# Mobile robot for loading and unloading cartons

**Who needs it and why**
- Warehouses that load loose cartons into lorries and containers by hand. The work is heavy, hot and hard to staff.
- The product is a battery-driven mobile base with a robot arm, a gripper and its own conveyor. It drives in, picks cartons onto its belt, or stacks them from the belt.

**Volume**
- 60 machines a year.

**Handling**
- Sealed cartons up to 30 kg and 500 mm wide, taken by the face or the top. The centre of mass lies up to 180 mm from the gripped face.
- Standing on the centreline of a container 2.33 m wide and 2.39 m high inside, it reaches cartons from wall to wall, with centres 0.3 to 2.0 m above the floor.
- The conveyor carries three cartons (900 N) either way at 0.25 m/s or more. It hands over to a warehouse belt 925 mm above the floor.

**Getting in**
- Passes an ISO 668 container door, 2,261 mm high and 2,286 mm wide.
- With the arm folded: at most 2.6 m long, 1.65 m wide and 2,000 kg.
- Travels at 0.6 m/s or more, turns on the spot on concrete, climbs dock plates of 10% and crosses a 200 mm gap.
- Stays upright with a full load at full reach on any side.

**Duty and environment**
- Four hours on a charge at 3 kW average.
- Dusty docks, 0 to 40 °C.

**Safety**
- Detects people on every side. Stop buttons can be reached from front and flank.
- After a stop or power failure the arm holds its position and the carton stays held.
- With the main supply dead, one arm joint or the travel drive can be freed.
- To be assessed to ISO 10218-1 and ISO 3691-4.

## Design

## Arm on the left, belt on the right

The belt is 600 mm wide and 636 mm over its rails. The arm's foot is 420 mm across. With the foot on the centreline, the belt would end 846 mm out, and a symmetrical machine would be 1.69 m wide. That is over the limit. So the arm stands front left, its axis 360 mm left of the middle and 570 mm ahead. The belt runs along the right, and the cabinet stands behind the arm.

The price is a longer reach to the right wall. The hardest carton lies low in that corner. A 600 mm gripper can centre 865 mm right of the middle, and the wrist must stand 1.25 m ahead to clear the nose. That is 1.40 m from J1. The shoulder stands 0.2 m out and 1,287 mm high, so the arm must span √(1.20² + 0.99²) = 1.56 m. The upper arm is 860 mm. The forearm is 980 mm with a 160 mm offset, or 993 mm straight across. Together they stretch to 1.85 m. Links a fifth shorter would give 1.48 m and miss the corner.

## Crossing the gap at the dock

Four driven 420 mm wheels would be simpler. At a 200 mm gap each drops 210 − √(210² − 100²) = 25 mm and has to climb out. Two rubber tracks stay level: their road rollers stand 300 mm apart, and the end wheels are at the same level.

Tracks scrub when they turn. At about 1,750 kg and a friction of 0.7, the turning moment is 0.7 × 17.2 kN × 1.656 m / 4 = 5.0 kN m. Over a 1.15 m gauge and a 183 mm drive radius that is 790 N m per track. Each 9.5 N m motor drives a 100:1 planetary gearbox. After losses that gives 850 N m continuously, and 1,600 N m at peak.

## What each joint carries

The worst carton is held by its face with the arm straight out. Its centre lies 302 + 180 = 482 mm beyond the wrist centre. Link masses are estimates.

- **J1:** nothing on a level floor. The arm's tilting moment is about 2.2 kN m, so a 10% slope asks for 220 N m. The joint is rated 1,500 N m.
- **J2:** the carton alone takes 30 × 9.81 × 2.335 = 687 N m, and with the links about 1,870 N m. The rating is 2,000 N m; the motor gives 15.8 × 160 = 2,530 N m before losses.
- **J3:** about 824 N m against 880.
- **J4:** about 174 N m against 210. Its two roller bearings take 2,000 N m of tilt.
- **J5:** 142 N m from the carton and about 174 in all, against 178.
- **J6:** 63 N m holds a 30 kg carton up to 214 mm off centre.

J1 to J3 use cycloidal reducers whose own main bearings carry the joint. At J2, twelve M12 screws at 130 N m clamp the arm by friction: 12 × 54 kN × 0.15 × 0.07 m = 6.8 kN m, against a peak of 4.0. Steel pressure rings spread their pull over the aluminium.

J1's hard stop is a soft 36 mm post. It bends for good at about (36³/6 × 355)/100 = 28 kN and is then renewed.

## No wire across the wrist

A J6 motor in the wrist itself would need cables that bend at J5. Both wrist motors therefore lie in the fork behind it. J5 is driven by a toothed belt. J6 is driven by a second belt, a cross shaft and mitre gears, and the controller corrects J6 for J5's movement. Four thin cables and a vacuum hose pass through the hollow J4. At J1, J2 and J3 the harness hangs in slack loops.

## Holding a carton by one face

Cartons in a tight stack leave no gap for fingers, so the gripper sucks. It has 45 cups of 66 N each, with touch valves that shut where no carton lies. A carton that covers 20 cups is held with 1,320 N. At a friction of 0.5 that carries 660 N against its 294 N weight. The overhang tips it with 294 × 0.18 = 53 N m; in five rows of four, that pulls 43 N on each top cup.

The air crosses J4, J5 and J6 through rotary joints, 7.8 mm at the narrowest. The valve holds the vacuum without power, backed by a 15 litre reservoir.

## Iron below the shoulder, aluminium above

Each kilogram at the elbow costs J2 8.4 N m, and J2 has little to spare. Upper arm, elbow and wrist fork are sand-cast in A356 and heat-treated to T6. Foot and turret don't load J2, so they are ductile iron. Sixty sets a year suit sand patterns. The castings need draft, cored rooms with openings, and machined seats at every joint.

The hull is welded from laser-cut S235 plate and box beams. Its arm seat is faced only after it is welded to its two beams, because welding would pull it out of flat. Eight M16 screws hold the foot; 2.2 kN m puts 4 × 2,200/(8 × 0.38) = 2.9 kN on the most loaded one.

Cabinet and plinth are bent sheet. Skirts, side door and belt guard are vacuum-formed ABS, which needs sloping walls. Wrist covers are printed in PA12, without tooling. The gripper's three bars are cut from one extrusion that has the air duct in its section.

## Energy and stopping

The battery holds 51.2 V × 300 Ah = 15.4 kWh. Four hours at 3 kW use 12 kWh, or 78%. It lies low in the hull.

Two contactors in series cut the drives, and spring brakes close on every arm and track motor. The pump stays on a permanent supply. Three laser scanners watch front and rear, and two radars watch each flank through the plastic skirts. A standby battery frees one arm brake or both track brakes while a button is held.

## Building it and opening it again

The hull is welded and painted first. Track drives, wheels and tracks follow, then the battery from behind. End plates, skirts and deck close the hull. Cabinet, plinth, mast and conveyor are bolted on top. The arm is built from the foot outward, with its harness laid before the wrist is closed.

The rear plate comes off for the battery and the idlers' clamp screws. The front plate gives access to the track motors. A hatch under the fork reaches the wrist plugs.

## Check against the brief

- **Payload:** not shown yet. J2, J3 and J5 run at 94 to 98% of their continuous torque, on estimated link masses. The sums must be repeated with the real ones before release. Motor temperature at 40 °C is to be tested.
- **Reach:** met in the low right corner, 1.56 m of 1.85 m. With the wrist at 2.0 m height and 1 m beyond the nose, the elbow's top is at about 2.28 m, under the 2.39 m roof. The arm's paths between stack and belt are to be tested.
- **Carton width, grip:** 500 mm fits the 600 mm belt. Grip on real cardboard is to be tested.
- **Conveyor:** met. It runs at 0.30 m/s with its top at 925 mm. At a friction of 0.3 the load needs about 15 N m of the drum motor's 30.
- **Door:** met by mast and body. The mast is 2,133 mm high, which leaves 128 mm on a level floor; the machine is 1,472 mm wide.
- **10% dock plate:** met by calculation. Climbing takes about 160 N m per track. Where a plate falls 10% into the container and ends under the door's header, the tracks bridge the dip and lift the mast about 40 mm. A plate whose lip lies 0.3 m inside the door lifts it about 60 mm. A mast 100 mm taller would strike the header on both: its limit would be about 7% on the first and below 5% on the second. This one reaches 2,133 + 60 = 2,193 mm, which passes under 2,261 mm. The views that its lidar and cameras have of stack and belt from this height are to be checked.
- **Size:** met by the body, about 2.3 m long. The folded arm isn't shown yet: joint angles must be found that keep it within 2.6 m and under the door.
- **Mass:** about 1,750 kg, within the limit but 14% over my budget of 1,530 kg. To be weighed; the hull must get lighter or the budget larger.
- **Speed:** met, 0.77 m/s.
- **Turning, gap:** met by calculation, turning with 790 of 1,600 N m at peak; to be tested on a dock.
- **Stability:** met. Sideways, with the base's centre of mass near the middle, 1,518 kg × 9.81 × 0.63 m = 9.4 kN m hold it against 1.8.
- **Four hours:** met by calculation for a new battery; its capacity at 0 °C and with age is still to be worked out.
- **Dust:** filtered fans keep the cabinet above outside pressure; to be tested. Whether their air flow cools it at 40 °C is open and needs a heat sum.
- **Stops, detection, standards:** provided for; to be tested and assessed. How long the reservoir holds a leaking carton without power must be calculated, and J2's brake must be specified for at least 1,870/160 = 11.7 N m.
- **Freeing a joint:** met, but the arm must be slung, or propped inside a container, before J2 or J3 is freed. Unsupported, it falls while the button is held, and a warning sign under the button says so.

design.py (build123d, millimetres) builds the pieces and their assembly, and ends with product, the parts list, where each made piece names the folder of its shop programs. Its other words: bodies: what moves as one, the first standing still; joins: how the copies of a body hold; joints: a tree, each at 0 in the pose drawn; couples: gears, screws, belts and cables; rolls: how it runs on the floor; order: each copy with the way it comes from, and how far; show: about six seconds of the product at work; along: threaded on before the wire is fixed; carries: the load of its use; yearly: how many are made in a year; spec: the ratings, loads, sizes and flows of such a product; drives: what moves each axis; tools: tool points with their payload; harnesses: wires and cables with their ends, holds and runs, cut to length. Part 1 of 7:

FILE: design.py
"""Truck loading robot: tracked chassis, control cabinet, side conveyor, scanner mast, six-axis arm and suction gripper."""
import math
from collections import defaultdict, namedtuple
from contextlib import contextmanager
from functools import cache

from build123d import *


X, Y, Z = Vector(1, 0, 0), Vector(0, 1, 0), Vector(0, 0, 1)  # right, forward, up
UP, DOWN = (Align.CENTER, Align.CENTER, Align.MIN), (Align.CENTER, Align.CENTER, Align.MAX)
CUT = Mode.SUBTRACT

# ---- Threads and fits
PITCH = {3: 0.5, 4: 0.7, 5: 0.8, 6: 1, 8: 1.25, 10: 1.5, 12: 1.75, 16: 2, 20: 2.5}
TAP_DRILL = {3: 2.5, 4: 3.3, 5: 4.2, 6: 5, 8: 6.8, 10: 8.5, 12: 10.2, 16: 14, 20: 17.5}
CLEAR = {3: 3.4, 4: 4.5, 5: 5.5, 6: 6.6, 8: 9, 10: 11, 12: 13.5, 16: 17.5, 20: 22}
HEAD = {3: 5.5, 4: 7, 5: 8.5, 6: 10, 8: 13, 10: 16, 12: 18, 16: 24, 20: 30}  # ISO 4762
HEXAGON = {4: (7, 2.8, 3.2), 5: (8, 3.5, 4.7), 8: (13, 5.3, 6.8), 12: (18, 7.5, 10.8), 16: (24, 10, 14.8)}  # ISO 4017 and 4032: across flats, head, nut
HEX_KEY = {3: 2.5, 4: 3, 5: 4, 6: 5, 8: 6, 10: 8, 12: 10, 16: 14, 20: 17}
BUTTON_HEAD = {4: (7.6, 2.2, 2.5), 5: (9.5, 2.75, 3), 6: (10.5, 3.3, 4), 8: (14, 4.4, 5), 10: (17.5, 5.5, 6)}  # ISO 7380: across, high, key
CLINCH_HOLE, CLINCH_BODY = {4: 5.4, 5: 6.4, 6: 8.7}, {4: (7.9, 2), 5: (8.7, 2), 6: (11, 4)}  # self-clinching nuts
G14_D, G14_PITCH, G14_L = 13.16, 1.337, 6  # G1/4, ISO 228
PLAY, PILOT_PLAY, BORED_PLAY, FINE_PLAY, PIPE_PRESS, PIN_PRESS, LINER_PRESS, LEAD_IN = 0.04, 0.1, 0.05, 0.02, 0.05, 0.03, 0.09, 0.5
BEARING_PRESS, CROSS_SHAFT_PRESS, SUPPORT_GAP = 0.012, 0.01, PILOT_PLAY + 2 * BORED_PLAY  # k5 and N7; m5 on 12; the glue line round the J5 support bearing takes up three pilots' play
BEARING_SLIDE, BEARING_FLOAT = 0.014, 0.5  # g6 and H7, for the ring on which the load stands still; end room of the ring that doesn't locate
KEY_W, KEY_PROUD, KEYWAY_DEEP = 6, 2.5, 2.8  # DIN 6885, shafts of 17 to 22

# ---- Hull and deck
DECK_Z, DECK_T, DECK_HALF_W, DECK_HALF_L, DECK_SEAM_X = 500, 10, 698, 985, -39
HULL_TOP = DECK_Z - DECK_T
HULL_HALF_W, HULL_BOTTOM, HULL_REAR, HULL_FRONT, SIDE_T, PLATE_T, FLOOR_T = 450, 110, -870, 950, 12, 10, 8
HULL_INSIDE, FLOOR_Z = HULL_HALF_W - SIDE_T, HULL_BOTTOM + PLATE_T
HULL_NOSE = [(-875, 400), (-875, 330), (-912, 270), (-912, 150), (-882, HULL_BOTTOM)]
BEAM_W, BEAM_H, BEAM_T, BEAM_R, BEAM_HALF_L = 80, 50, 6, 9, 695
BEAM_Z = HULL_TOP - BEAM_H
END_BEAM_Y, BEAM_YS = DECK_HALF_L - BEAM_W / 2, (-750, 0, 390, 750)
BULKHEAD_YS, BULKHEAD_WINDOW = (390, 722), (720, 230)
DECK_SCREW_XS, DECK_SCREW_YS = (-610, -100, 100, 610), (-750, 0, 750)
DECK_WINDOW, DECK_WINDOW_AT = (240, 150), (-285, -620)  # cable way into the cabinet, and the spanner's way to the battery's plus stud
DECK_HATCH, DECK_HATCH_AT, DECK_HATCH_T = (290, 260), (-275, 180), 3  # over the track drive
HAND_HOLE, HAND_HOLE_X, HAND_HOLE_YS = (360, 250), 220, (-190, 195, 570)  # from the plinth into the hull
EXHAUST_AT, SILENCER = (560, -440), (20, 40, 12)  # the vacuum pump blows down through the deck, outside the hull
CLEAT, CLEAT_ZS, END_PLATE_GAP = (30, 50, 20), (148, 290, 405), 1  # the end plates are screwed to these
HOOK_T, HOOK_REACH, HOOK_H = 12, 30, 30  # over the battery's front edge
SEAT_W, SEAT_T, SEAT_STOCK_T, SEAT_BORE, SEAT_FACING_D, SEAT_HOLDING = 440, 28, 30, 230, 446, (390, 390)  # faced flat to 0.1 after welding
SKIRT_OUTLINE = [(-1000, HULL_TOP), (-1000, 62), (-450, 22), (450, 22), (1000, 62), (1000, HULL_TOP)]
SKIRT_RADII, SKIRT_X, SKIRT_BLEND, FORMED_T = (16, 210, 1500, 1500, 210, 16), 700, 10, 3
SKIRT_SECTION = [(0, 0), (1, 15), (26, 35), (44, 35), (54, 31), (100, 31)]  # in from the rim, out from the deck
SKIRT_BRACKET_W, SKIRT_BRACKET_T, SKIRT_BRACKET_LEGS, SKIRT_SCREW_X, SKIRT_SCREW_YS, DRIVER_HOLE = 60, 6, (100, 200), 640, (-14, 14), 14
LAMP, LAMP_X, LAMP_Z, LAMP_SCREW_PITCH, LAMP_LENS = (256, 86, 45), 550, 434, 120, (184, 46, 8)
LAMP_THREADS = [(side * LAMP_SCREW_PITCH / 2, BEAM_Z + BEAM_H / 2 - LAMP_Z) for side in (-1, 1)]
SCANNER_BOX, SCANNER_Z, SCANNER_HOLES = (150, 180, 115, 6), 332, (100, 76)  # wide, long, high, wall
SCANNER_PLATE, SCANNER_OUT = (120, 96, 6), 46
SCANNER_TIERS, SCANNER_FLARE = [(76, -56, -14), (52, -14, 20), (72, 20, 38)], 9  # across, from, to: base, window, cap
OUTRIGGER_X, OUTRIGGER_Z, OUTRIGGER_W, OUTRIGGER_T, OUTRIGGER_HOLES = 339, 178, 136, 5, (100, 60)  # of the front scanners
OUTRIGGER_REACH, OUTRIGGER_R, OUTRIGGER_JAWS, SCANNER_SEAT_Y, SCANNER_SEAT_T, SCANNER_LEAD_D = 200, 30, (-67, 60), 100, 6, 25
RADAR, RADAR_SEAT, RADAR_AT, RADAR_TOE, RADAR_SCREW_PITCH, RADAR_LEAD_Y = (70, 40, 34), (129, 40, 6), (662, 846, 463), 30, 52, 830  # behind the skirts
REAR_EYE_AT, FRONT_EYE_AT = (120, 290), (0, 330)  # tow eyes, DIN 580
EYE_BOLT_D = 16  # thread, major diameter
EYE_BOLT_PITCH = 2  # thread pitch
EYE_BOLT_L = 27  # thread length below the collar
EYE_BOLT_COLLAR = 35  # collar diameter
EYE_BOLT_E = 12  # collar height
EYE_BOLT_OUTER = 63  # ring, outer diameter
EYE_BOLT_INNER = 35  # ring, inner diameter
EYE_BOLT_H = 62  # from the seat to the ring's top
ISOLATOR_AT, ISOLATOR_PLATE, ISOLATOR_BODY = (-230, 350), (66, 80), (50, 50, 50)
CHARGE_AT, CHARGE_PLATE, CHARGE_BODY = (-128, 354), (90, 46), (60, 32, 50)
VENT_AT, VENT_D, SMALL_VENT_AT, SMALL_VENT_D = (-167, 281), 16, (-368, 308), 10
BLANKING_SCREWS = [(-353 + 39 * k, 304) for k in range(5)]  # they close the threads for an accessory rail
CABLE_HOLE_D, GROMMET_BORE, LAMP_LEAD_X, LAMP_LEAD_Z = 22, 16, 380, 415

# ---- Running gear
TRACK_X, TRACK_W, TRACK_R, BAND_T, TREAD_H = 575, 200, 175, 20, 15
AXLE_Z = TRACK_R + BAND_T + TREAD_H
TRACK_PITCH, SPROCKET_TEETH, RUN_PITCHES = 72, 16, 23  # the pitch holds at the band's cords
WHEELBASE, CORD_DEPTH = RUN_PITCHES * TRACK_PITCH, SPROCKET_TEETH * TRACK_PITCH / (2 * math.pi) - TRACK_R
LUG_X, LUG_W, LUG_H, LUG_ROOT, LUG_TIP, LUG_SIDE_PLAY = 50, 24, 25, 44, 12, 3
TREAD_CROWN, BAND_CROWN, TRACK_EDGE_R = (56, 17, 70), (40, 15, 200), 8  # each: half the width of its top, height at the edge, radius of its shoulder
TREAD_BLOCKS = [[(8, -48), (44, -48), (68, -18), (104, 8), (104, 46), (68, 34), (8, -12)], [(-104, -8), (-62, -20), (-52, -2), (-66, 24), (-104, 56)], [(-14, -42), (-3, -42), (-3, -16), (-20, -4), (-36, -12)]]
TREAD_SIPE, TREAD_DIMPLES, DIMPLE_D = [(22, -32), (36, -32), (60, 4), (56, 10), (22, -20)], [(-80, 14), (80, 16)], 8
ROLLER_D, ROLLER_YS = 240, (-450, -150, 150, 450)
ROLLER_Z = BAND_T + TREAD_H + ROLLER_D / 2
WHEEL_W, WHEEL_HUB_D, WHEEL_WEB, WHEEL_RIM = 70, 92, 14, 12
WHEEL_BEARING = (30, 62, 16)  # 6206
AXLE_PILOT, AXLE_FLANGE, AXLE_SHANK_D, AXLE_SHOULDER_D = (40, 10), (88, 24), 50, 38
SLIDE_ENDS, SLIDE_H, SLIDE_T, SLIDE_SCREW_YS, IDLER_TRAVEL = (-45, 150), 110, 25, (45, 115), (-25, 40)  # forward from the idler's axle; back to tension, forward to fit the track
AXLE_WASHER, END_WASHER, JACK_LUG, JACK_GAP, JACK_SCREW = (60, 8), (40, 4), (32, 60, 20), 46, (12, 110)
SPROCKET_T, SPROCKET_PCD, SPROCKET_WINDOWS, GUIDE_T = 25, 135, (202, 48), 8
HUB_D, HUB_SPIGOT_D, HUB_BORE, HUB_VENT, HUB_FLOOR = 160, 110, 92, 38, 22
GEARBOX_X, GEARBOX_L, GEARBOX_D, GEARBOX_FLANGE, GEARBOX_PCD, GEARBOX_OUT_D, GEARBOX_OUT_HOLES = 496, 166, 140, (176, 12), 160, 100, (72, 12)

# ---- Cabinet and arm well; y and z from the cabinet's rear lower edge
CABINET_X, CABINET_Y, CABINET_W, CABINET_L, CABINET_H = -685, -940, 645, 900, 550
SHEET_T, SHEET_R, FLANGE_W, FLANGE_HOLE = 2, 3, 30, 18
CABINET_OUTLINE = [(0, 0), (CABINET_L, 0), (CABINET_L, 436), (778, CABINET_H), (57, CABINET_H), (0, 493)]
CABINET_SCREW_YS, WELL_SCREW_YS = (120, 450, 780), (1020, 1270, 1630)
TRIM_MARGIN, TRIM_W, DOOR_LAP = 10, 13, 24
SEAL_W, SEAL_T = 15, 2  # foam tape under the cabinet's doors, squeezed from 3
SIDE_DOOR_RISE, SIDE_DOOR_FACETS = 20, (52, 116, 130, 126, 112, 76)  # in from each edge of the cabinet
SIDE_DOOR_RADII, SIDE_DOOR_FACET_R = (30, 30, 10, 10, 10, 10), 18
REAR_DOOR, REAR_DOOR_Z, NOTCH_DEEP, NOTCH_HALF = (620, 474), 247, 12, (102, 62)
HATCH, HATCH_AT, HATCH_T = (310, 460), (170, 365), 5
CONSOLE, CONSOLE_AT, CONSOLE_T, CONSOLE_RIB_PITCH = (164, 92), (98, 657), 10, 16
STOP_AT, RESET_AT, BUTTON_HOLE = (42, 8), (-36, 0), 22.5
BUTTON_PANEL_T, BUTTON_ROOM_D, CONTACT_CARRIER = 4, 54, (30, 40, 44)  # IEC 60947-5-1 operators clamp 1 to 6 mm
WELL_STOP_AT, PLINTH_STOPS = (65, 350), [(-865, 180), (865, 180)]  # in the well's front and the plinth's outer side
FAN, FAN_HOLES, FAN_SPOTS = (120, 25), 105, [(130, 350), (520, 350)]  # in the front wall
ARM_ENTRY_AT, FRONT_GROMMETS = (325, 250), [(575, 110)]
EARTH_STUD_AT = (223, 130)
SIDE_WINDOW, SIDE_WINDOW_AT = (200, 70), (300, 75)  # cable way into the plinth
INLET_FILTER, HOSE_HOLE_AT, HOSE_GROMMET = (150, 150, 14), (50, 60), (28, 22)
WALL_UNITS, WALL_UNIT_Z = {"Enabling socket": 290, "Release button": 130, "Release selector": 210, "Aerial": 370, "Radio aerial": 450}, 516  # in the right wall, over the backplate
RELEASE_SIGN, RELEASE_SIGN_AT = (140, 56, 1.5), (170, 465)  # under the release button and its selector
HANDSET = (160, 70, 32)
BACKPLATE, BACKPLATE_AT, BACKPLATE_T = (690, 370), (420, 305), 4
WELL_L, WELL_CORNER_R, WELL_CORNER_LEG = 1825, 90, 40
WELL_OUTLINE = [(902, 0), (WELL_L, 0), (WELL_L, 431), (1672, CABINET_H), (781, CABINET_H), (902, 437)]
WELL_DOOR = [(908, 12), (1772, 12), (1772, 354), (1676, 420), (908, 420)]
WELL_LID_YS, WELL_LID_CORNER = (790, 955, 1090), 130
NOSE_DEEP, NOSE_H = 48, 235
DEPTH_CAMERA, DEPTH_CAMERA_Z, DEPTH_CAMERA_HOLES, DEPTH_CAMERA_PLUG_X = (200, 56, 44), 350, (216, 36), 70

# ---- Plinth, conveyor and mast
PLINTH_X, PLINTH_W, PLINTH_L, PLINTH_H, PLINTH_T, PLINTH_CHAMFER, PLINTH_TOE = -38, 726, 1860, 255, 3, (60, 46), (14, 24)
PLINTH_Y, PLINTH_SCREW_YS = CABINET_Y + PLINTH_L / 2, (-820, -280, 280, 820)
CONVEYOR_X, CONVEYOR_Y, CONVEYOR_HALF_L = 350, -70, 985
BEARER, BEARER_YS, BEARER_SCREW_X = (50, 3), (-760, -120, 120, 760), 300
RAIL_H, RAIL_T, RAIL_INSIDE = 110, 3, 315
RAIL_OUTSIDE = RAIL_INSIDE + RAIL_T
BELT_W, BELT_T, PULLEY_D, PULLEY_L, PULLEY_WALL, PULLEY_Z, HEAD_Y, TAIL_Y = 600, 3, 100, 604, 4, 67, 915, -930
SHAFT_D, SHAFT_FLATS, SHAFT_MIDDLE_D, TAKE_UP = 25, 20, 30, 25
CIRCLIP_GROOVE, CIRCLIP_T = (23.9, 1.3), 1.2  # DIN 471
PULLEY_BEARING, PULLEY_HUB_L, PULLEY_RIM = (25, 52, 15), 22, 4  # 6205
TAIL_FLOAT = 1  # end room of the tail pulley's bearing that doesn't locate
TAKE_UP_BLOCK, TAKE_UP_Y, TAKE_UP_HOLES, TAKE_UP_SCREW = (20, 35, 12), 965, (-10, 10), (6, 60)
TAKE_UP_X, TAIL_SHAFT_END = RAIL_INSIDE - TAKE_UP_BLOCK[2] / 2, RAIL_OUTSIDE + 3
BED_L, BED_T, BED_FLANGE, BED_SCREW_YS, BED_SCREW_Z = 830, 3, 30, (60, 420, 780), 94
NIP_BLOCK, NIP_BLOCK_AT, NIP_SCREW_Y, NIP_SCREW_ZS = (90, 108, 10), (877, 62), 860, (30, 94)  # they fill the gaps between rails and pulleys
DRUM_JAW, DRUM_FLAT_PLAY = 15, 0.2  # the drum motor's brackets reach this much further, round its flats
GUARD_OUTLINE = [(-1035, 0), (995, 0), (995, 110), (950, 146), (-995, 146), (-1035, 112)]
GUARD_DEEP, GUARD_WASHER_T, GUARD_SCREW_YS, GUARD_SCREW_Z, PHOTOCELL_Y, PHOTOCELL_ZS, PHOTOCELL_T = 25, 1.5, (200, 620), 50, 700, (84, 102), 12
MAST_X, MAST_Y, MAST_D, MAST_WALL, MAST_TOP = -4, -305, 50, 3, 1992
SOCKET_D, SOCKET_WALL, SOCKET_H, SOCKET_FOOT, SOCKET_FOOT_HOLES = 65, 6, 380, (68, 180, 15), (36, 140)
MAST_PAD, PLINTH_RIB_H = (62, 40, 12), 80  # under the plinth's top
MAST_LUG, MAST_LUG_SCREWS, MAST_SET_SCREW = (45, 150, 20), (25, 125), (10, 40)
MAST_LUG_R, MAST_LUG_HOLES, MAST_LUG_HOLE_D = 12, [(-12, -10), (-12, -70)], 5
MAST_CAP_D, MAST_CAP_T, MAST_SPIGOT_L, MAST_BORE = 150, 10, 30, 30
HOOD_D, HOOD_TOP_D, HOOD_H = 440, 164, 116
LIDAR, LIDAR_HEAD, LIDAR_HOLES, LIDAR_CHEEK = (120, 120, 70), (90, 112, 56), 80, (104, 50, 3)
BEACON, BEACON_AT, BEACON_SCREW_PITCH, BEACON_LEAD_DROP = (50, 126), (-54, 0), 64, 40  # it hangs under the hood, its lens below the rim
STACK_CAMERA, STACK_CAMERA_AT, CAMERA_SHELF_T, STACK_LEAD_AT, STACK_LEAD_D = (90, 34, 30), (15, 79), 3, (0, 67), 9

# ---- Arm axes
J1_X, J1_Y, SHOULDER_OUT, SHOULDER_UP, UPPER_ARM, ELBOW_OFFSET, FOREARM = -360, 570, 200, 312, 860, 160, 980
LEAN = 4

# Cycloidal reducers: origin on the output face, body below it; the case's flange lies from top to seat below that face
Cycloid = namedtuple("Cycloid", "length out_d case_d flange_d top seat pcd screw out_pcd out_screw gear_d gear_l")
BIG = Cycloid(100, 180, 202, 244, 20, 50, 222, 10, 140, 12, 40, 120)
SMALL = Cycloid(74, 136, 158, 190, 12, 34, 174, 8, 100, 10, 34, 90)
CASE_SCREWS, OUTPUT_SCREWS, REGISTER, GEAR_GAP = 12, 12, 3, 10
# Hollow units, cycloidal at J4 and strain wave at J5 and J6: origin on the flange's seat, output above it
Wave = namedtuple("Wave", "flange_d flange_t pcd screw body_d depth out_z in_z bore shaft_d out_d out_pcd in_d in_pcd in_screw")
J4_UNIT = Wave(175, 14, 158, 6, 140, 40, 30, 48, 46, 55, 118, 88, 64, 55, 4)
WAVE_32 = Wave(147, 11, 132, 5, 115, 32.5, 25, 39.5, 36, 44, 97, 72, 54, 45, 4)
WAVE_25 = Wave(115, 9, 102, 4, 90, 27.5, 21, 33.5, 29, 35, 76, 57, 42, 35.5, 3)
WAVE_SCREWS, PILOT = 12, 2
# Servo motors with brake and encoder: origin on the flange, shaft along +z, sockets on the +y face
Servo = namedtuple("Servo", "frame length cap pilot pcd screw shaft_d shaft_l sockets")
J1_MOTOR = Servo(130, 372, 0, 110, 145, 8, 22, 55, (225, 325))
J2_MOTOR = Servo(130, 335, 0, 110, 145, 8, 22, 55, (195, 295))
J3_MOTOR = Servo(100, 250, 22, 95, 115, 6, 19, 45, (150,))
J4_MOTOR = Servo(100, 215, 35, 95, 115, 6, 19, 45, (160,))
J5_MOTOR = Servo(80, 150, 20, 70, 90, 5, 19, 30, ())
J6_MOTOR = Servo(80, 135, 20, 70, 90, 5, 19, 30, ())
TRACK_MOTOR = Servo(130, 250, 30, 110, 145, 8, 22, 55, ())
MOTOR_FLANGE_T, MOTOR_PILOT_H, PLUG_PITCH, PLUG_H, PLUG_L, SEAM = 12, 3, 38, 36, 42, 1
OUTLET_W, OUTLET_L, OUTLET_PITCH = 16, 32, 16  # where the leads of the wrist and track motors leave
ZERO_HOLE, PORT_PLUG = (3, 6), (8, 8)  # a gauge with two pins enters a pair of these holes at each axis's zero; grease plugs
FOOT_PORT_L, J1_PORT_L, J3_PORT_L, J4_PORT_L = 30, 68, 22, 42  # through the walls

# ---- Foot and turret
FOOT_H, FOOT_BASE_D, FOOT_BASE_T, FOOT_PCD, FOOT_FACING_R, FOOT_FLARE, FOOT_WALL, FOOT_RIB, DOWEL = 407, 420, 26, 380, 177, 12, 12, [(74, 106), (64, 94)], (12, 40)
STOP_PIN_D, STOP_SOCKET, BUFFER_D, BUFFER_L, BUFFER_R, STOP_EAR = 22, 38, 28, 42, 145, 44  # hardened pins in reamed sockets, under polyurethane sleeves
# J1's dog meets the post 2.5 degrees past the range; the post bends at 28 kN, takes 960 J in 35 mm and is then renewed
POST_D, POST_SOCKET, POST_DROP, POST_NOSE, POST_FLAT = 36, 76, 70, (28, 16, 20), (2, 20)  # nose: across, across its flats, high; flat: deep, long
DOG_D, DOG_SOCKET, DOG_L, DOG_EAR_W = 30, 35, 23, 58
FOOT_CAP, FOOT_SUMP = (200, 13), 12  # it closes the J1 gear room from below
TURRET_FLOOR, J1_MOTOR_Z, MOTOR_RING_D, CUP_R, CUP_WALL = 27, 40, 166, 118, 12
CUP_RIM = [(-125, 98), (-45, 148), (25, 222), (70, 312)]  # y, z
CUP_WINDOW, CUP_WINDOW_X = [(-24, 54), (24, 54), (0, 90)], 46
CUP_LUG, CUP_LUG_AT, J1_PORT_AT = (60, 26, 10), (0, 142), (195, 8)  # the port: degrees from the right, height
SHOULDER_LEFT, SHOULDER_WALL, SHOULDER_ROOM_D, J2_FACING_D, ARM_FACE_X = -42, 18, 194, 200, 135
NECK_OUTLINE = [(84, 10), (126, 10), (146, 80), (292, 236), (84, SHOULDER_UP)]
NECK_POCKET, NECK_WEB = [(124, 84), (204, 172), (124, 200)], 30
SHOULDER_RIM, SHOULDER_PAD = 2, (44, 14, 60)
SHOULDER_STOPS = (-78, 208)  # degrees up from forward
APRON_R, APRON_DROP, APRON_T, APRON_PCD, ENTRY_R = 220, 24, 3, 222, 191
APRON_CLAMPS = [(-185, 0, 90), (56, 177, 0)]  # x, y, heading
APRON_RIB, APRON_RIB_R, APRON_RIB_ANGLES = (86, 20, 8), 169, (25, 155, 215, 325)
CABLE_HOOD, CABLE_HOOD_AT = (120, 94, 72), (0, -172)

# ---- Upper arm: z from J2 to J3, x from the reducers' output faces
ARM_ROWS = [(0, 119, 58), (90, 108, 88), (200, 92, 106), (320, 83, 111), (440, 79, 111), (560, 78, 109), (680, 79, 102), (780, 83, 86), (UPPER_ARM, 90, 64)]  # z, half depth, thickness
ARM_CHAMFER, ARM_WALL, DRAFT, GATE_FLAT, GRIP_FLAT = 13, 9, 1.5, 1, 2
Hub = namedtuple("Hub", "z r high recess_r floor")
SHOULDER_HUB, ELBOW_HUB = Hub(0, 124, 72, 86, 24), Hub(UPPER_ARM, 95, 70, 64, 20)
HUB_COVER_LAP, HUB_COVER_T, PRESSURE_RING_T = 16, 3, 6
ARM_LUG, ARM_LUG_ANGLE, ARM_CLAMP_ZS, ARM_PAD, ARM_PAD_X = (48, 32, 38), 22, (350, 490), (64, 28), 114
ELBOW_BUFFER_AT, ELBOW_BUFFER_BOSS, ELBOW_PIN_SINK, ARM_INDEX = (-56, UPPER_ARM - 100), 48, 11, (24, 22, 20)

# ---- Elbow: from J3 in the forearm's plane
ELBOW_MOTOR_X, ELBOW_RING_X, ELBOW_BLOCK, ELBOW_THROAT_D = 10, 46, 106, 80
BARREL_R, BARREL_REAR, BARREL_FRONT, BARREL_WALL = 105, 147, 235, 12
WEB_OUTLINE, WEB_RADII = [(30, -80), (148, -37), (230, 66), (230, 112), (122, 112), (118, 134), (54, 134), (20, 100), (20, 0)], [0, 12, 12, 0, 0, 6, 6, 6, 0]
WEB_X, WEB_WALL, RING_RECESS = 99, 10, (168, 3)
HOLLOW_WALL, HOLLOW_RADII, WEB_RIB, WEB_RIB_X = 12, [0, 20, 6, 0, 20, 0], [(50, 15), (196, 36)], 14  # the web's cored hollow and its rib
# J3's buffers meet the upper arm's pin squarely, 3 degrees past each end of the range
J3_BUFFER, J3_BUFFER_FLOOR, J3_BUFFER_R, J3_STOPS, J3_LUG_H = (28, 40, 45), 12, 119, (-29, 81), 30  # the stops: degrees up from forward
GEAR_MODULE, GEAR_TEETH, GEAR_W, GEAR_BACKLASH, PINION_HUB = 2, 40, 18, 0.1, (40, 14)
GEAR_CENTRES = GEAR_MODULE * GEAR_TEETH
J4_PLATE, J4_PLATE_HOLES, MOTOR_PLATE_T = (108, 134), (78, 120), 12
J4_DOWEL, J4_DOWEL_PITCH, J4_DOWEL_FLOAT = (6, 20), 116, 1  # they set the gears' centres, one in a hole and one in a slot
J4_SEAL, CABLE_WAY_D, CABLE_TUBE_BORE, CABLE_TUBE_HEAD = (42, 62, 7), 95, 36, (55, 9)
J3_PORT_X, J3_PORT_ANGLES = 64, (150, 225)  # degrees up from forward
J4_PORT_Y, J4_PORT_ANGLES = 176, (122, 0)  # degrees up from the right
COLLAR_L, COLLAR_PCD = 30, 194
ELBOW_CLAMP_AT = (85, 84, 134)
SPARE_PLATE, SPARE_PLATE_AT, SPARE_HOLE_D = (52, 90), (-134, 112), 20
FOREARM_D, FOREARM_BORE, FOREARM_FLANGE_T, NECK_D, NECK_PCD, NECK_PILOT_D = 75, 60, 12, 100, 87, 70

# ---- Wrist: from the wrist centre
FORK_RIGHT, FORK_HALF_H, FORK_THROAT, FORK_STEP, FORK_NECK, FORK_WALL, FORK_CROWN = 108, 64, -101, -199, -410, 7, 1.3
FORK_ROWS = [(-246, -8, 107, FORK_HALF_H, 12, FORK_WALL), (-272, -8, 105, FORK_HALF_H, 15, FORK_WALL), (-300, -9, 97, 63, 22, FORK_WALL), (-328, -20, 83, 59, 30, 8), (-356, -37, 66, 55, 38, 10),
             (-384, -48, 54, 51, 45, 15), (FORK_NECK, -NECK_D / 2, NECK_D / 2, NECK_D / 2, 48, 18)]  # y, left, right, half height, corner radius, wall
LEFT_CHEEK, RIGHT_CHEEK = (-71, -60, 78, -20), (64, FORK_RIGHT, 79, 8)  # from, to, radius and y of the nose; the right one is enlarged to take the J5 reducer's flange
J5_MOTOR_AT, J6_MOTOR_AT, MOTOR_WINDOW, BELT_SLIDE = (-151, 0), (-250, 14), (84, 84), 1.5  # y, z
J5_PLATE, J5_PLATE_HOLES, J6_HOUSING_HOLES, J6_HOUSING_FOOT, J6_SHAFT_WAY_D = (90, 114), (68, 100), (40, 100), 7, 30
J6_HOUSING, J6_HOUSING_R, J6_BOSS, J6_BOSS_R, J6_POCKET_R, J6_SEAT_X = (96, 128, 47), 10, (90, 118), 30, 8.5, -10
J6_HOUSING_THREADS = (96, 32)  # in its rear face, for the user's fittings
J6_SEAT, J6_SEAT_PAD, J6_SEAT_BOSS = ((94, 120), (-252, 15), 24), (46, 15), (14, 16)  # size, middle, corner radius; length, taper; across, long
OUTLET_NOTCH, HOSE_WINDOW_AT, HOSE_WINDOW = (24, 54), (-217, -40), (36, 22)
FORK_PAD, FORK_PAD_AT = (44, 48, 69), (46, -284)
CLAMP_PAD, CLAMP_PAD_AT, CLAMP_FACING = (38, 22), (17, -362, 31), (46, 30)  # under the roof of the fork's neck
PLUG_WINDOW, PLUG_HATCH_Z, PLUG_HATCH_LAP = [(-12, -380), (42, -380), (62, -330), (62, -246), (12, -246)], -66, 10  # in the fork's underside
# The covers' sections: height, radius and y of the nose, half width at the fork's throat, then the tail's y, top, bottom and corner radius
LEFT_COVER_ROWS = [(0, 62, -9, 52, -276, 42, -48, 4), (20, 61, -28, 52, -276, 42, -48, 4), (23, 58, -31, 50, -275, 41, -47, 3)]
RIGHT_COVER_ROWS = [(3, *RIGHT_CHEEK[2:], 63, -243, 62, -62, 8), (16, 69, 7, 61, -241, 60, -60, 12), (32, 58, 5, 55, -233, 54, -54, 18), (48, 48, 2, 46, -217, 45, -45, 22), (64, 34, -2, 32, -190, 31, -31, 22)]
COVER_WALL, COVER_LIP = 2.5, 3
LEFT_COVER_SCREWS, RIGHT_COVER_SCREWS, COVER_NOSE_SCREW = [(-45, 44), (-45, -44), (-170, 39), (-170, -42)], [(-226, 44), (-226, -14)], (80, 32)  # the last: radius, degrees from forward
SPOUT_D, SPOUT_Z, SPOUT_L, SPOUT_RIB, SPOUT_RIB_X = 18, 14.5, 27, (12, 4, 20), -20
BELT_PITCH, TIMING_BELT_W, J5_TEETH, J6_TEETH, TIMING_PULLEY_W = 5, 10, 40, 24, 14  # HTD 5M
WRIST_R, WRIST_SEAT, WRIST_BORE, WRIST_OUT_X, WRIST_WALL = 58, 70, 84, 60, 10
SUPPORT_BEARING, CROSS_BEARING, TRUNNION_SEAT, TRUNNION_PCD = (80, 100, 10), (12, 28, 8), -50, 92
RETAINER_T, RETAINER_PCD = 1.5, 62
MITRE_MODULE, MITRE_TEETH, MITRE_FRONT, MITRE_BORE, MITRE_ROOM_D = 2, 30, 25, 22, 68
MITRE_BACK = WRIST_SEAT - WAVE_25.in_z
AIR_PIPE_D, AIR_HEAD_D, AIR_PIPE_BORE, AIR_PIPE_ENDS, AIR_DOWEL, AIR_DOWEL_R = 20, 35, 11.8, (-16, 142), (5, 16), 15
DROP_PIPE, DROP_PIPE_TOP, DROP_PIPE_SEAT, STEM_SEAL, STEM_SEAL_Z = (12, 9), 6, 20, (12, 22, 5), 8.5

# ---- Gripper
STEM_H, STEM_D, STEM_TOP, STEM_FOOT, STEM_SCREW_SINK = 62, 42, (82, 10), (72, 12), 6.5
MANIFOLD, MANIFOLD_LID_T, MANIFOLD_GROOVE, PORT_D, PORT_RING = (500, 156, 12), 2, (20, 8), 12, (16, 2)
BAR_PITCH, BAR_L, BAR_H, BAR_TOP_W, BAR_STEP, BAR_WALL, BAR_SKIN, END_CAP_T, GASKET_T = 200, 310, 95, 128, 47, 2, 6, 4, 2
PLENUM_H, SCREW_RIB, SCREW_RIB_X = 8, 5, 33
BAR_SCREWS = (70, 140)
CUP_D, CUP_H, CUP_GRID = 50, 42, (66, 62, 3, 5)

# ---- Harness
TRUNK_D, SHOULDER_TRUNK_D, ARM_TRUNK_D, WRIST_TRUNK_D, CLAMP_L = 31, 29, 26, 11, 20
FEED_D, FEED_CLAMPS = 13, [(-215, -800), (-215, -760)]  # of the two main cables, on the deck
HOSE, WRIST_HOSE, FITTING_BORE = (16, 12), (12, 9), 7.8  # full-flow fittings, DN 7.8
UNION_BODY, UNION_SPINDLE, UNION_JOURNAL, UNION_GAP = (24, 30), (22, 22), (14, 18), 1  # the rotary union on the J4 axis: across, long
BUSH_NOTCH_R, BUSH_NOTCH_W, BUSH_NOTCH_ANGLE = 23, 14, 90  # the cables' way past it
ENTRY_D, ENTRY_L, ENTRY_FLANGE = 42, 18, (76, 46, 3)
BOARD, BOARD_T, BOARD_AT, BOARD_SPACER = (200, 150), 1.6, (-215, 100), 10
BOARD_HOLES = [(x, y) for x in (-95, 0, 95) for y in (-70, 70)]

# ---- Electrical units: panel, place on it, size, screw, and sockets on top as (plug, x, y), and hose ports in its ends as (end, y, z)
Unit = namedtuple("Unit", "panel at size screw sockets base screws ports", defaults=(3, 4, {}))
APPARATUS = {
    "Battery": Unit("floor", (70, -375), (600, 600, 260), 10, {
        "plus": ("ring M8", -260, -270), "minus": ("ring M8", -260, -130), "charge": ("SB175", -170, -200), "can": ("Micro-Fit 2x2", -260, 220)}, base=6, screws=2),
    "Track drive": Unit("floor", (-200, 190), (220, 150, 60), 6, {
        "supply": ("SB175", -70, -45), "enable": ("Micro-Fit 2x3", 0, -50), "can in": ("JST XH 3", 40, -50), "can out": ("JST XH 3", 80, -50),
        "left power": ("ferrule", -80, 45), "left signals": ("Micro-Fit 2x3", -35, 45), "right power": ("ferrule", 80, 45), "right signals": ("Micro-Fit 2x3", 35, 45)}),
    "Step-up converter": Unit("deck", (-247, -300), (190, 330, 70), 6, {
        "supply": ("SB175", -20, -130), "bus": ("Powerpole 2", -65, -70), "earth": ("ring M8", -70, 140), "monitor": ("JST XH 2", 65, -30)}),
    "Arm drive": Unit("deck", (-500, -345), (240, 330, 150), 6, {
        "bus": ("Powerpole 2", 90, -135), "resistor": ("M17 3", -95, -135), "enable": ("Mini-Fit 2x2", 30, -135), "network": ("RJ45", -20, -135), "earth": ("ring M8", 60, 140),
        "release": ("Micro-Fit 2x4", 100, 90),
        **{f"J{k + 1} {use}": (plug, 95 - 36 * k, y) for use, plug, y, count in (("power", "M17 4", -85, 6), ("encoder", "M12 8", -45, 6), ("brake", "M8 3", -10, 2), ("heat", "M8 4", 20, 2)) for k in range(count)}}),
    "Braking resistor": Unit("deck", (-535, -640), (190, 90, 45), 6, {"supply": ("M17 3", -60, -15), "cut-out": ("JST XH 2", 70, 0)}),
    "Earth bar": Unit("deck", (-480, -115), (150, 50, 20), 6, {name: ("ring M8", 36 * k - 18, 0) for k, name in enumerate(("drive", "cabinet", "converter"))}),
    "Standby battery": Unit("deck", (-255, -105), (150, 50, 90), 6, {"supply": ("Micro-Fit 2x2", 40, 0)}),
    "Vacuum pump": Unit("plinth", (320, -440), (320, 180, 160), 6, {"supply": ("XT60", -120, -65), "enable": ("JST XH 2", -70, -65)}, ports={"inlet": (-1, 0, 120), "exhaust": (1, 0, 120)}),
    "Vacuum reservoir": Unit("plinth", (334, -810), (500, 206, 215), 6, {}, ports={"inlet": (-1, 45, 160), "outlet": (-1, -50, 70)}),
    "Vacuum valve": Unit("deck", (-430, -850), (110, 90, 70), 6, {"tool": ("fitting", 30, 20), "control": ("M8 4", -30, 20)}, ports={"supply": (1, -10, 45)}),
    "Fuse box": Unit("backplate", (180, -105), (260, 130, 60), 4, {
        "plus": ("ring M8", 105, -40), "minus": ("ring M8", 55, -40), "to contactor": ("ring M8", 109, 40), "precharge": ("ring M8", 40, 40), "from contactor": ("ring M8", -29, 40),
        "arm": ("SB175", -90, -42), "tracks": ("SB175", -10, -42), "pump": ("XT60", 60, 5), "belt": ("XT60", -105, 0), "controls": ("XT60", -105, 40)}),
    "Contactor": Unit("backplate", (168, 45), (64, 56, 60), 4, {"in": ("ring M8", 17, -10), "out": ("ring M8", -17, -10), "coil": ("Micro-Fit 2x2", 0, 18)}),
    "Belt drive": Unit("backplate", (-45, -120), (110, 90, 45), 4, {
        "supply": ("XT60", 35, 25), "motor": ("Mini-Fit 2x4", 25, -22), "can in": ("JST XH 3", -30, 25), "can out": ("JST XH 3", -30, -22)}),
    "Control converter": Unit("backplate", (-220, -125), (160, 80, 50), 4, {"supply": ("XT60", 55, 10), "output": ("XT60", -55, 10)}),
    "Safety controller": Unit("backplate", (-200, -30), (130, 80, 60), 4, {
        "inputs": ("Micro-Fit 2x11", -20, 15), "radars": ("Micro-Fit 2x12", 34, 15), "outputs": ("Micro-Fit 2x8", -20, -15), "radio": ("Micro-Fit 2x3", 16, -15), "network": ("RJ45", 45, -15)}),
    "Radio receiver": Unit("backplate", (-45, -22), (90, 70, 40), 4, {"signals": ("Micro-Fit 2x4", -30, 15), "aerial": ("SMA", 5, 20)}),
    "Computer": Unit("backplate", (5, 95), (190, 130, 60), 4, {
        "supply": ("Mini-Fit 2", -70, 40), "arm": ("RJ45", -20, -40), "network": ("RJ45", 70, 40), "can": ("JST XH 3", -70, -40), "aerial": ("SMA", 0, 20)}),
    "Network switch": Unit("backplate", (225, 135), (160, 60, 40), 4, {
        "supply": ("Mini-Fit 2", -65, 18), **{name: ("RJ45", -55 + 24 * k, -10) for k, name in enumerate(("computer", "controller", "depth", "lidar", "camera", "stack"))}}),
}
SECOND_CONTACTOR_AT, SOCKET_RISE, STUD_L, BUS_BAR = (272, 45), 6, 14, (22, 5)
SOCKET_SIZES = {"SB175": (58, 29), "XT60": (19, 12), "RJ45": (17, 16), "Powerpole": (27, 12), "JST": (14, 8), "Micro-Fit": (14, 10), "Mini-Fit": (30, 13), "Micro-Fit 2x8": (29, 10),
                "Micro-Fit 2x4": (17, 10), "Micro-Fit 2x11": (38, 10), "Micro-Fit 2x12": (41, 10), "M8": (12, 12), "M12": (16, 16), "M17": (22, 22), "SMA": (8, 8), "ferrule": (38, 16)}

# ---- Interface board: each socket's kind, place and nets from pin 1 on
RADARS = ("left rear", "left front", "right rear", "right front")
ARM_RELEASES = " ".join(f"FREE_J{k}" for k in range(1, 7))
BOARD_SOCKETS = {
    "J1": ("XT60", -78, -38, "GND +24V"),
    "J2": ("Mini-Fit", 80, 38, "PC_24V GND"),
    "J3": ("Mini-Fit", 80, 14, "NET_24V GND"),
    "J4": ("Mini-Fit", -80, -10, "ARM_24V GND STO_A STO_B"),
    "J5": ("Micro-Fit", -80, 16, "TRACK_24V GND TRACK_A TRACK_B FREE_TRACKS GND"),
    "J6": ("Micro-Fit", -5, -42, "SAFE_24V GND TEST_A TEST_B STOP_A STOP_B RESET REAR_A REAR_B LEFT_A LEFT_B RIGHT_A RIGHT_B CELL_1 CELL_2 VACUUM MIRROR_1 MIRROR_2 INSULATION RESISTOR ENABLE_A ENABLE_B"),
    "J7": ("Micro-Fit", 18, 40, "TEST_A CHAIN_A TEST_B CHAIN_B SAFE_24V RESET"),
    "J8": ("Micro-Fit", 80, -38, "COIL_1 GND SAFE_24V MIRROR_1 COIL_2 GND SAFE_24V MIRROR_2"),
    "J9": ("Micro-Fit", -64, 40, " ".join(f"SAFE_24V {place}_A GND {place}_B FIELD_1 FIELD_2 FIELD_3 FIELD_4" for place in ("REAR", "LEFT", "RIGHT"))),
    "J10": ("Micro-Fit", -48, 16, "SAFE_24V GND CELL_1 SAFE_24V GND CELL_2 AUX_24V LAMP AUX_24V LAMP"),
    "J11": ("Micro-Fit", -18, 40, "AUX_24V FAN AUX_24V FAN"),
    "J12": ("Micro-Fit", -48, -12, "AUX_24V VALVE GND VACUUM PUMP_ON GND SAFE_24V INSULATION SAFE_24V RESISTOR"),
    "J13": ("Micro-Fit", -5, -24, "STO_A STO_B TRACK_A TRACK_B COIL_1 COIL_2 LAMP_ON FAN_ON VALVE_ON PUMP_ON FIELD_1 FIELD_2 FIELD_3 FIELD_4 BEACON SOUNDER"),
    "J14": ("Micro-Fit", 84, -12, f"TEST_A ENABLE_A TEST_B ENABLE_B STANDBY RELEASE RELEASE {ARM_RELEASES} FREE_TRACKS"),
    "J15": ("Micro-Fit", -25, 58, "FRONT_A SIDE_A FRONT_B SIDE_B SIDE_A STOP_A SIDE_B STOP_B"),
    "J16": ("Micro-Fit", 72, 58, "BEACON GND SOUNDER GND"),
    "J17": ("Micro-Fit", -70, -62, f"AUX_24V GND STANDBY GND {ARM_RELEASES} GND GND"),
    "J18": ("Micro-Fit", 44, 58, "CHAIN_A FRONT_A CHAIN_B FRONT_B"),
}

# ---- Cable tie mounts: the panel and its normal, then each mount's place and the cable's way
TIE_MOUNT, TIE_HOLE_D, TIE_STEM_L, TIE_SADDLE, TIE_SADDLE_SPAN = (26, 18, 11), 6.5, 8, (40, 16, 1.5), 12
CABINET_RIGHT, CABINET_ROOF = CABINET_X + CABINET_W - SHEET_T, DECK_Z + CABINET_H - SHEET_T
SIDE_TIES = {"rear radar": (-720, 410, Y), "front radar": (880, 350, Z)}
TIES = {
    "floor": ("Hull floor-1", Z, {name: ((x, y, FLOOR_Z), way) for name, x, y, way in [
        ("feed 1", -320, -470, Y), ("feed 2", -320, -120, Y), ("can 1", -280, -440, Y), ("can 2", -280, -150, Y), ("hull 2", -390, -330, Y), ("hull 3", -390, -60, Y),
        ("hull 4", -120, 60, X), ("hull 5", 0, 270, Y), ("hull 6", 0, 590, Y), ("left motor", -120, 555, Y), ("right motor", 50, 555, Y),
        ("rear 1", -320, -696, X), ("rear 2", -120, -805, X), ("rear 3", 220, -805, X)]}),
    "nose": ("Hull floor-1", Z, {"left nose": ((-210, 912, FLOOR_Z), X), "right nose": ((210, 912, FLOOR_Z), X)}),
    "left side": ("Hull side-1", X, {"hull 1": ((-HULL_INSIDE, -590, 340), Z), **{f"left {name}": ((-HULL_INSIDE, y, z), way) for name, (y, z, way) in SIDE_TIES.items()}}),
    "right side": ("Hull side-2", -X, {f"right {name}": ((HULL_INSIDE, y, z), way) for name, (y, z, way) in SIDE_TIES.items()}),
    "left deck": ("Left deck-1", Z, {name: ((x, y, DECK_Z), way) for name, x, y, way in [
        ("deck 1", -112, -240, Y), ("deck 2", -112, -430, Y), ("deck 3", -280, -505, X), ("well 3", -110, 120, Y), ("well 2", -100, 480, Y)]}),
    "right deck": ("Right deck-1", Z, {name: ((x, y, DECK_Z), way) for name, x, y, way in [
        ("cell 1", 120, -640, X), ("cell 2", 500, -640, X), ("cell 3", 620, -200, Y), ("cell 4", 620, 160, Y), ("cell 5", 620, 500, Y),
        ("drum 1", 120, -590, X), ("drum 2", 480, -590, X), ("drum 3", 585, -240, Y), ("drum 4", 585, 160, Y), ("drum 5", 585, 560, Y), ("mast 1", 60, -450, Y), ("pump", 70, -540, X)]}),
    "wall": ("Cabinet right side-1", -X, {name: ((CABINET_RIGHT, y, z), Z) for name, y, z in [("wall", -135, 730), ("release", -85, 740), ("mast 2", -900, 660), ("mast 3", -900, 840)]}),
    "roof": ("Cabinet shell-1", -Z, {name: ((x, y, CABINET_ROOF), way) for name, x, y, way in [
        ("console", -330, -280, X), ("fans", -300, -190, X), ("roof 1", -170, -230, Y), ("roof 2", -170, -600, Y), ("roof 3", -210, -540, Y), ("roof 4", -260, -640, Y)]}),
    "well": ("Well front-1", -Y, {name: ((x, CABINET_Y + WELL_L - SHEET_T, 790), X) for name, x in [("well 1", -130), ("well 0", -480)]}),
}


# ======== Patterns, sketches and features ========
def polar(r, angle, centre=(0, 0)):
    return centre[0] + r * math.cos(math.radians(angle)), centre[1] + r * math.sin(math.radians(angle))


def ring(pcd, count, start=0, centre=(0, 0)):
    return [polar(pcd / 2, start + 360 * k / count, centre) for k in range(count)]


def corners(wide, high, centre=(0, 0)):
    return [(centre[0] + u * wide / 2, centre[1] + v * high / 2) for u, v in ((-1, -1), (1, -1), (1, 1), (-1, 1))]


def on_x(x, spots=((0, 0),)):
    return [(x, y, z) for y, z in spots]


def on_y(y, spots=((0, 0),)):
    return [(x, y, z) for x, z in spots]


def on_z(z, spots=((0, 0),)):
    return [(x, y, z) for x, y in spots]


def facing(way, at=(0, 0, 0)):
    """A place whose z points that way."""
    return Plane(at, x_dir=Y if abs(way.X) > 0.9 else X, z_dir=way).location


def inset(points, by, closed=True):
    """The line that runs to the left of this one, by one distance or by one for each edge."""
    dots = [Vector(*p) for p in points]
    edges = list(zip(dots, dots[1:] + dots[:1] * closed))
    gaps = by if isinstance(by, (list, tuple)) else [by] * len(edges)
    lines = [(Z.cross(b - a).normalized(), gap) for (a, b), gap in zip(edges, gaps)]
    moved = []
    for k, dot in enumerate(dots):
        (m, p), (n, q) = lines[k - 1 if closed or k else 0], lines[min(k, len(lines) - 1)]
        sine = m.cross(n).Z
        step = n * q if abs(sine) < 1e-9 else Vector(p * n.Y - q * m.Y, q * m.X - p * n.X) / sine
        moved.append((dot.X + step.X, dot.Y + step.Y))
    return moved


def outline(points, radii=0):
    """A polygon with one corner radius, or one for each corner."""
    with BuildSketch() as sketch:
        Polygon(*points, align=None)
        for point, r in zip(points, radii if isinstance(radii, (list, tuple)) else [radii] * len(points)):
            if r:
                fillet(sketch.vertices().sort_by_distance((*point, 0))[0], r)
    return sketch.sketch


def oblong(size, centre=(0, 0), r=0):
    return outline(corners(*size[:2], centre), r)


def disc(d, centre=(0, 0)):
    with BuildSketch() as sketch:
        with Locations(centre):
            Circle(d / 2)
    return sketch.sketch


def slot(a, b, wide):
    with BuildSketch() as sketch:
        SlotCenterPoint(((a[0] + b[0]) / 2, (a[1] + b[1]) / 2), b, wide)
    return sketch.sketch


def teardrop(r, tail, tail_r=0, nose=0):
    """A round nose about (nose, 0), with tangents to the first and last corner of its tail."""
    ends = [(u - nose, v) for u, v in (tail[0], tail[-1])]
    touch = [polar(r, math.degrees(math.atan2(v, u) + turn * math.acos(r / math.hypot(u, v))), (nose, 0)) for (u, v), turn in zip(ends, (-1, 1))]
    with BuildSketch() as sketch:
        with BuildLine():
            Polyline(touch[0], *tail, touch[1])
            ThreePointArc(touch[1], (nose + r, 0), touch[0])
        make_face()
        if tail_r:
            fillet(sketch.vertices().sort_by(Axis.X)[:2], tail_r)
    return sketch.sketch

def folded(path, t, r=SHEET_R):
    """The section of a sheet that lies to the left of this path, bent at each corner."""
    turns = [(Vector(*b) - Vector(*a)).cross(Vector(*c) - Vector(*b)).Z for a, b, c in zip(path, path[1:], path[2:])]
    near, far = ([0, *(r + t * (turn * side > 0) for turn in turns), 0] for side in (1, -1))
    return outline(path + inset(path, t, False)[::-1], near + far[::-1])


def along_x(sketch, x0, x1, mode=Mode.ADD):
    return extrude(Plane.YZ.offset(x0) * sketch, x1 - x0, dir=X, mode=mode)


def along_y(sketch, y0, y1, mode=Mode.ADD):
    return extrude(Plane.XZ.offset(-y0) * sketch, y1 - y0, dir=Y, mode=mode)


def along_z(sketch, z0, z1, mode=Mode.ADD):
    return extrude(Plane.XY.offset(z0) * sketch, z1 - z0, dir=Z, mode=mode)


def drafted(sketch, *ends, mode=Mode.ADD):
    """From the parting at x = 0 to these ends, leaning in by the draft."""
    return Part() + [extrude(Plane.YZ * sketch, x, taper=DRAFT, mode=mode) for x in ends]


def turned(profile, radii=0, mode=Mode.ADD):
    """Revolves a profile of (radius, z) about z."""
    return revolve(Plane.XZ * outline(profile, radii), Axis.Z, mode=mode)


def broken(profile, size=LEAD_IN):
    """An anticlockwise turning profile with its square outer corners chamfered."""
    points = []
    for a, b, c in zip(profile[-1:] + profile, profile, profile[1:] + profile[:1]):
        come, go = Vector(*b) - Vector(*a), Vector(*c) - Vector(*b)
        if b[0] and come.normalized().cross(go.normalized()).Z > 0.99 and min(come.length, go.length) > 2 * size:
            points += [tuple(Vector(*b) + way.normalized() * size)[:2] for way in (-come, go)]
        else:
            points.append(b)
    return points


def drill(points, way, d, depth):
    """Holes from these points on a face that looks that way."""
    with Locations(*[facing(way, point) for point in points]):
        Cylinder(d / 2, depth, align=DOWN, mode=CUT)


def tap(points, way, m, depth):
    """Blind threads, drilled three pitches deeper."""
    drill(points, way, m, depth)
    drill(points, way, TAP_DRILL[m], depth + 3 * PITCH[m])


def seat(points, way, d, depth):
    """Bores with a lead-in."""
    drill(points, way, d, depth)
    with Locations(*[facing(way, point) for point in points]):
        Cone(d / 2, d / 2 + LEAD_IN, LEAD_IN, align=DOWN, mode=CUT)


def radial_hole(at, d, depth):
    """Into a round or cast face."""
    with Locations(at * Pos(0, 0, 2)):
        Cylinder(d / 2, depth + 2, align=DOWN, mode=CUT)


def grease_port(at, depth):
    radial_hole(at, PORT_PLUG[0], PORT_PLUG[1] + 1)
    radial_hole(at, TAP_DRILL[PORT_PLUG[0]], depth)


def reamed(points, way, d, depth):
    """Blind holes, drilled on beyond the reamer's end."""
    drill(points, way, d, depth)
    drill(points, way, d - (0.2 if d < 13 else 0.5), depth + 0.2 * d + 1)


def pierce(spots, d, t):
    drill(on_z(t, spots), Z, d, t)


def boss(points, way, d, high):
    with Locations(*[facing(way, point) for point in points]):
        Cylinder(d / 2, high, align=UP)


def blend_in(builder, shape, r):
    """Adds the shape, with a fillet where it meets the piece."""
    before = builder.part
    add(shape)
    seam = new_edges(before, shape, combined=builder.part)
    fillet([edge for edge in builder.edges() if any(other.distance_to(edge @ 0.5) < 0.001 for other in seam)], r)


def tie_spots(*sets):
    return [at for name in sets for at, _ in TIES[name][2].values()]


def hexagon(across):
    with BuildSketch() as sketch:
        RegularPolygon(across / 2, 6, major_radius=False)
    return sketch.sketch


def tray(points, t, flanges, leg=FLANGE_W):
    """A sheet on z = 0 with flanges bent up; flanges: {edge: (gap at its start, gap at its end)}."""
    reach = SHEET_R + t
    flat = inset(points, [reach * (k in flanges) for k in range(len(points))])
    along_z(outline(flat), 0, t)
    for k, (first, last) in flanges.items():
        a, b = Vector(*flat[k]), Vector(*flat[(k + 1) % len(flat)])
        way = (a - b).normalized()
        section = folded([(-t, 0), (reach, 0), (reach, leg)], t)
        extrude(Plane(b + way * last, x_dir=Z.cross(way), z_dir=way) * section, (a - b).length - first - last, dir=way)


def spur_teeth(module, teeth):
    """An involute gear of 20 degrees, with a tooth on +x."""
    pitch_r = module * teeth / 2
    base_r = pitch_r * math.cos(math.radians(20))
    radii = (pitch_r - 1.25 * module, pitch_r, pitch_r + module)
    rolls = [math.tan(a) - a for a in (math.acos(min(base_r / r, 1)) for r in radii)]
    halves = [math.degrees((math.pi * module / 2 - GEAR_BACKLASH) / (2 * pitch_r) + rolls[1] - roll) for roll in rolls]
    with BuildSketch() as sketch:
        with BuildLine():
            for k in range(teeth):
                rising, falling, following = ([polar(r, 360 * n / teeth + side * half) for r, half in zip(radii, halves)] for n, side in ((k, -1), (k, 1), (k + 1, -1)))
                ThreePointArc(*rising)
                Line(rising[2], falling[2])
                ThreePointArc(*falling)
                Line(falling[0], following[0])
        make_face()
    return sketch.sketch


def keyed_bore(d, z0, z1):
    along_z(disc(d), z0, z1, CUT)
    along_z(oblong((d / 2 + KEYWAY_DEEP, KEY_W), (d / 4 + KEYWAY_DEEP / 2, 0)), z0, z1, CUT)


# ======== Standard parts and bought units ========
@cache
def cap_screw(m, length):
    with BuildPart() as screw:
        Cylinder(m / 2, length, align=DOWN)
        Cylinder(HEAD[m] / 2, m, align=UP)
        along_z(hexagon(HEX_KEY[m]), 0.45 * m, m, CUT)
    return screw.part


@cache
def button_screw(m, length):
    across, high, key = BUTTON_HEAD[m]
    with BuildPart() as screw:
        turned([(0, -length), (m / 2, -length), (m / 2, 0), (across / 2, 0), (across / 2, 0.25 * high), (0.7 * key, high), (0, high)])
        along_z(hexagon(key), 0.4 * high, high, CUT)
    return screw.part


@cache
def set_screw(m, length):
    with BuildPart() as screw:
        Cylinder(m / 2, length, align=DOWN)
        along_z(hexagon(m / 2), -0.6 * m, 0, CUT)
    return screw.part


@cache
def hexagon_screw(m, length):
    with BuildPart() as screw:
        Cylinder(m / 2, length, align=DOWN)
        along_z(hexagon(HEXAGON[m][0]), 0, HEXAGON[m][1])
    return screw.part


@cache
def nut(m):
    with BuildPart() as part:
        along_z(hexagon(HEXAGON[m][0]), 0, HEXAGON[m][2])
        Hole(m / 2)
    return part.part


@cache
def clinch_nut(m):
    with BuildPart() as part:
        along_z(disc(CLINCH_BODY[m][0]), 0, CLINCH_BODY[m][1])
        along_z(disc(CLINCH_HOLE[m]), -0.9, 0)
        Hole(m / 2)
    return part.part


@cache
def make_circlip():
    d, lugs = CIRCLIP_GROOVE[0], [(side * 4.1, -13.7) for side in (-1, 1)]
    with BuildPart() as clip:
        along_z(disc(d + 4.8, (0, 0.6)), 0, CIRCLIP_T)
        boss(on_z(0, lugs), Z, 4.4, CIRCLIP_T)
        pierce([(0, 0)], d, CIRCLIP_T)
        pierce(lugs, 2, CIRCLIP_T)
        along_z(oblong((4.2, d), (0, -d / 2)), 0, CIRCLIP_T, CUT)
    return clip.part


@cache
def make_bearer_plug():  # its ribs are drawn as one plain wall
    size, wall = BEARER
    with BuildPart() as plug:
        along_z(oblong((size, size), r=2 * wall), 0, 2.5)
        along_z(oblong((size - 2 * wall + 0.4,) * 2, r=wall), -10, 0)
        along_z(oblong((size - 4 * wall,) * 2, r=1), -10, 0, CUT)
    return plug.part


@cache
def sleeve(bore, d, length):
    with BuildPart() as part:
        turned(broken([(bore / 2, 0), (d / 2, 0), (d / 2, length), (bore / 2, length)], 0.3))
    return part.part


def inner_ring(bore, outer, wide):
    return sleeve(bore, bore + 0.32 * (outer - bore), wide)


def outer_ring(bore, outer, wide):
    return sleeve(bore + 0.32 * (outer - bore) + 0.1, outer, wide)


@cache
def make_port_ring():
    with BuildPart() as seal:
        Torus(sum(PORT_RING) / 2, PORT_RING[1] / 2)
    return seal.part


def rotor_profile(motor, gap):
    """Shaft, magnets, brake disc and encoder disc."""
    shaft, tail = (motor.shaft_d - PLAY) / 2 + gap / 10, 8 - motor.length
    discs = ((tail + 3, tail + 5, 0.22), (tail + 26, tail + 32, 0.34), (tail + 50, -26, 0.27))
    steps = [point for z0, z1, share in discs for r in [share * motor.frame + gap] for point in ((shaft, z0 - gap), (r, z0 - gap), (r, z1 + gap), (shaft, z1 + gap))]
    return [(0, tail - gap), (shaft, tail - gap), *steps, (shaft, motor.shaft_l - LEAD_IN), (shaft - LEAD_IN, motor.shaft_l), (0, motor.shaft_l)]


def motor_sockets(motor):
    return [(side * PLUG_PITCH / 2, motor.frame / 2, -z) for z in motor.sockets for side in (-1, 1)]


def motor_outlet(motor, side=1, along=0):
    return OUTLET_W / 2 * side, 0.58 * motor.frame, 3 + OUTLET_L / 2 - motor.length + along * OUTLET_PITCH / 2


@cache
def servo_case(motor):
    half, tail = motor.frame / 2, motor.cap - motor.length
    notch = 2 * (half - polar(motor.pcd / 2, 45)[0]) + HEAD[motor.screw] + 1
    with BuildPart() as case:
        along_z(oblong((motor.frame, motor.frame), r=6), tail, 0)
        for corner in corners(motor.frame, motor.frame):
            along_z(oblong((notch, notch), corner, HEAD[motor.screw] / 2), tail, -MOTOR_FLANGE_T, CUT)
        boss(on_z(0), Z, motor.pilot - PLAY, MOTOR_PILOT_H)
        for z in (-2.5 * MOTOR_FLANGE_T, tail + MOTOR_FLANGE_T):  # seams of the end shields
            along_z(oblong((motor.frame + 2,) * 2) - oblong((motor.frame - 2 * SEAM,) * 2), z, z + SEAM, CUT)
        if motor.cap:
            turned([(0, -motor.length), (half - 4, -motor.length), (half - 2, tail), (0, tail)], [0, 4, 0, 0])
        if motor.cap and motor.sockets:  # cover of the encoder's wires
            along_y(oblong((26, 20), (0, tail - 8), 3), half - 10, half + 4)
        for x, _, z in motor_sockets(motor):
            along_y(oblong((32, 32), (x, z), 3), half, half + 4)
            boss([(x, half, z)], Y, 23, 18)
        if not motor.sockets:  # outlet of the leads
            along_y(oblong((OUTLET_W, OUTLET_L), (0, motor_outlet(motor)[2]), 2), half - 8, 1.3 * half)
        turned(rotor_profile(motor, 0.5), mode=CUT)
        drill(on_z(0, motor_holes(motor)), Z, CLEAR[motor.screw], MOTOR_FLANGE_T)
    return case.part


@cache
def servo_rotor(motor):
    with BuildPart() as rotor:
        turned(rotor_profile(motor, 0))
        along_x(slot((0, motor.shaft_l / 2), (0, motor.shaft_l - 5), KEY_W - PLAY), 0, motor.shaft_d / 2 + KEY_PROUD)
        drill(on_z(motor.shaft_l), Z, 6, 16)
    return rotor.part


@cache
def make_motor_plug():
    with BuildPart() as plug:
        along_z(disc(29), 4, PLUG_H + 14)
        along_x(disc(26, (0, PLUG_H)), 0, PLUG_L)
        drill(on_z(4), -Z, 23, 14.5)
    return plug.part


def cycloid_core(reducer, gap):
    """The output carrier, with the race that its main bearings and cycloid discs take."""
    r, race = (reducer.out_d - PILOT_PLAY) / 2 + gap, reducer.out_d / 2 + 5 + gap
    return [(reducer.gear_d / 2 + 0.3, -reducer.length), (r, -reducer.length), (r, 14 - reducer.length - gap), (race, 14 - reducer.length - gap), (race, gap - 16), (r, gap - 16), (r, -LEAD_IN), (r - LEAD_IN, 0), (reducer.gear_d / 2 + 0.3, 0)]


@cache
def cycloid_case(reducer):
    r, flange, low, bore = (reducer.case_d - PILOT_PLAY) / 2, reducer.flange_d / 2, 4 - reducer.length, reducer.out_d / 2 - 1
    with BuildPart() as case:
        turned(broken([(bore, low), (r, low), (r, -reducer.seat), (flange, -reducer.seat), (flange, -reducer.top), (r, -reducer.top), (r, -7), (bore, -7)]))
        turned(cycloid_core(reducer, 0.1), mode=CUT)
        drill(on_z(-reducer.top, case_holes(reducer)), Z, CLEAR[reducer.screw], reducer.seat - reducer.top)
    return case.part
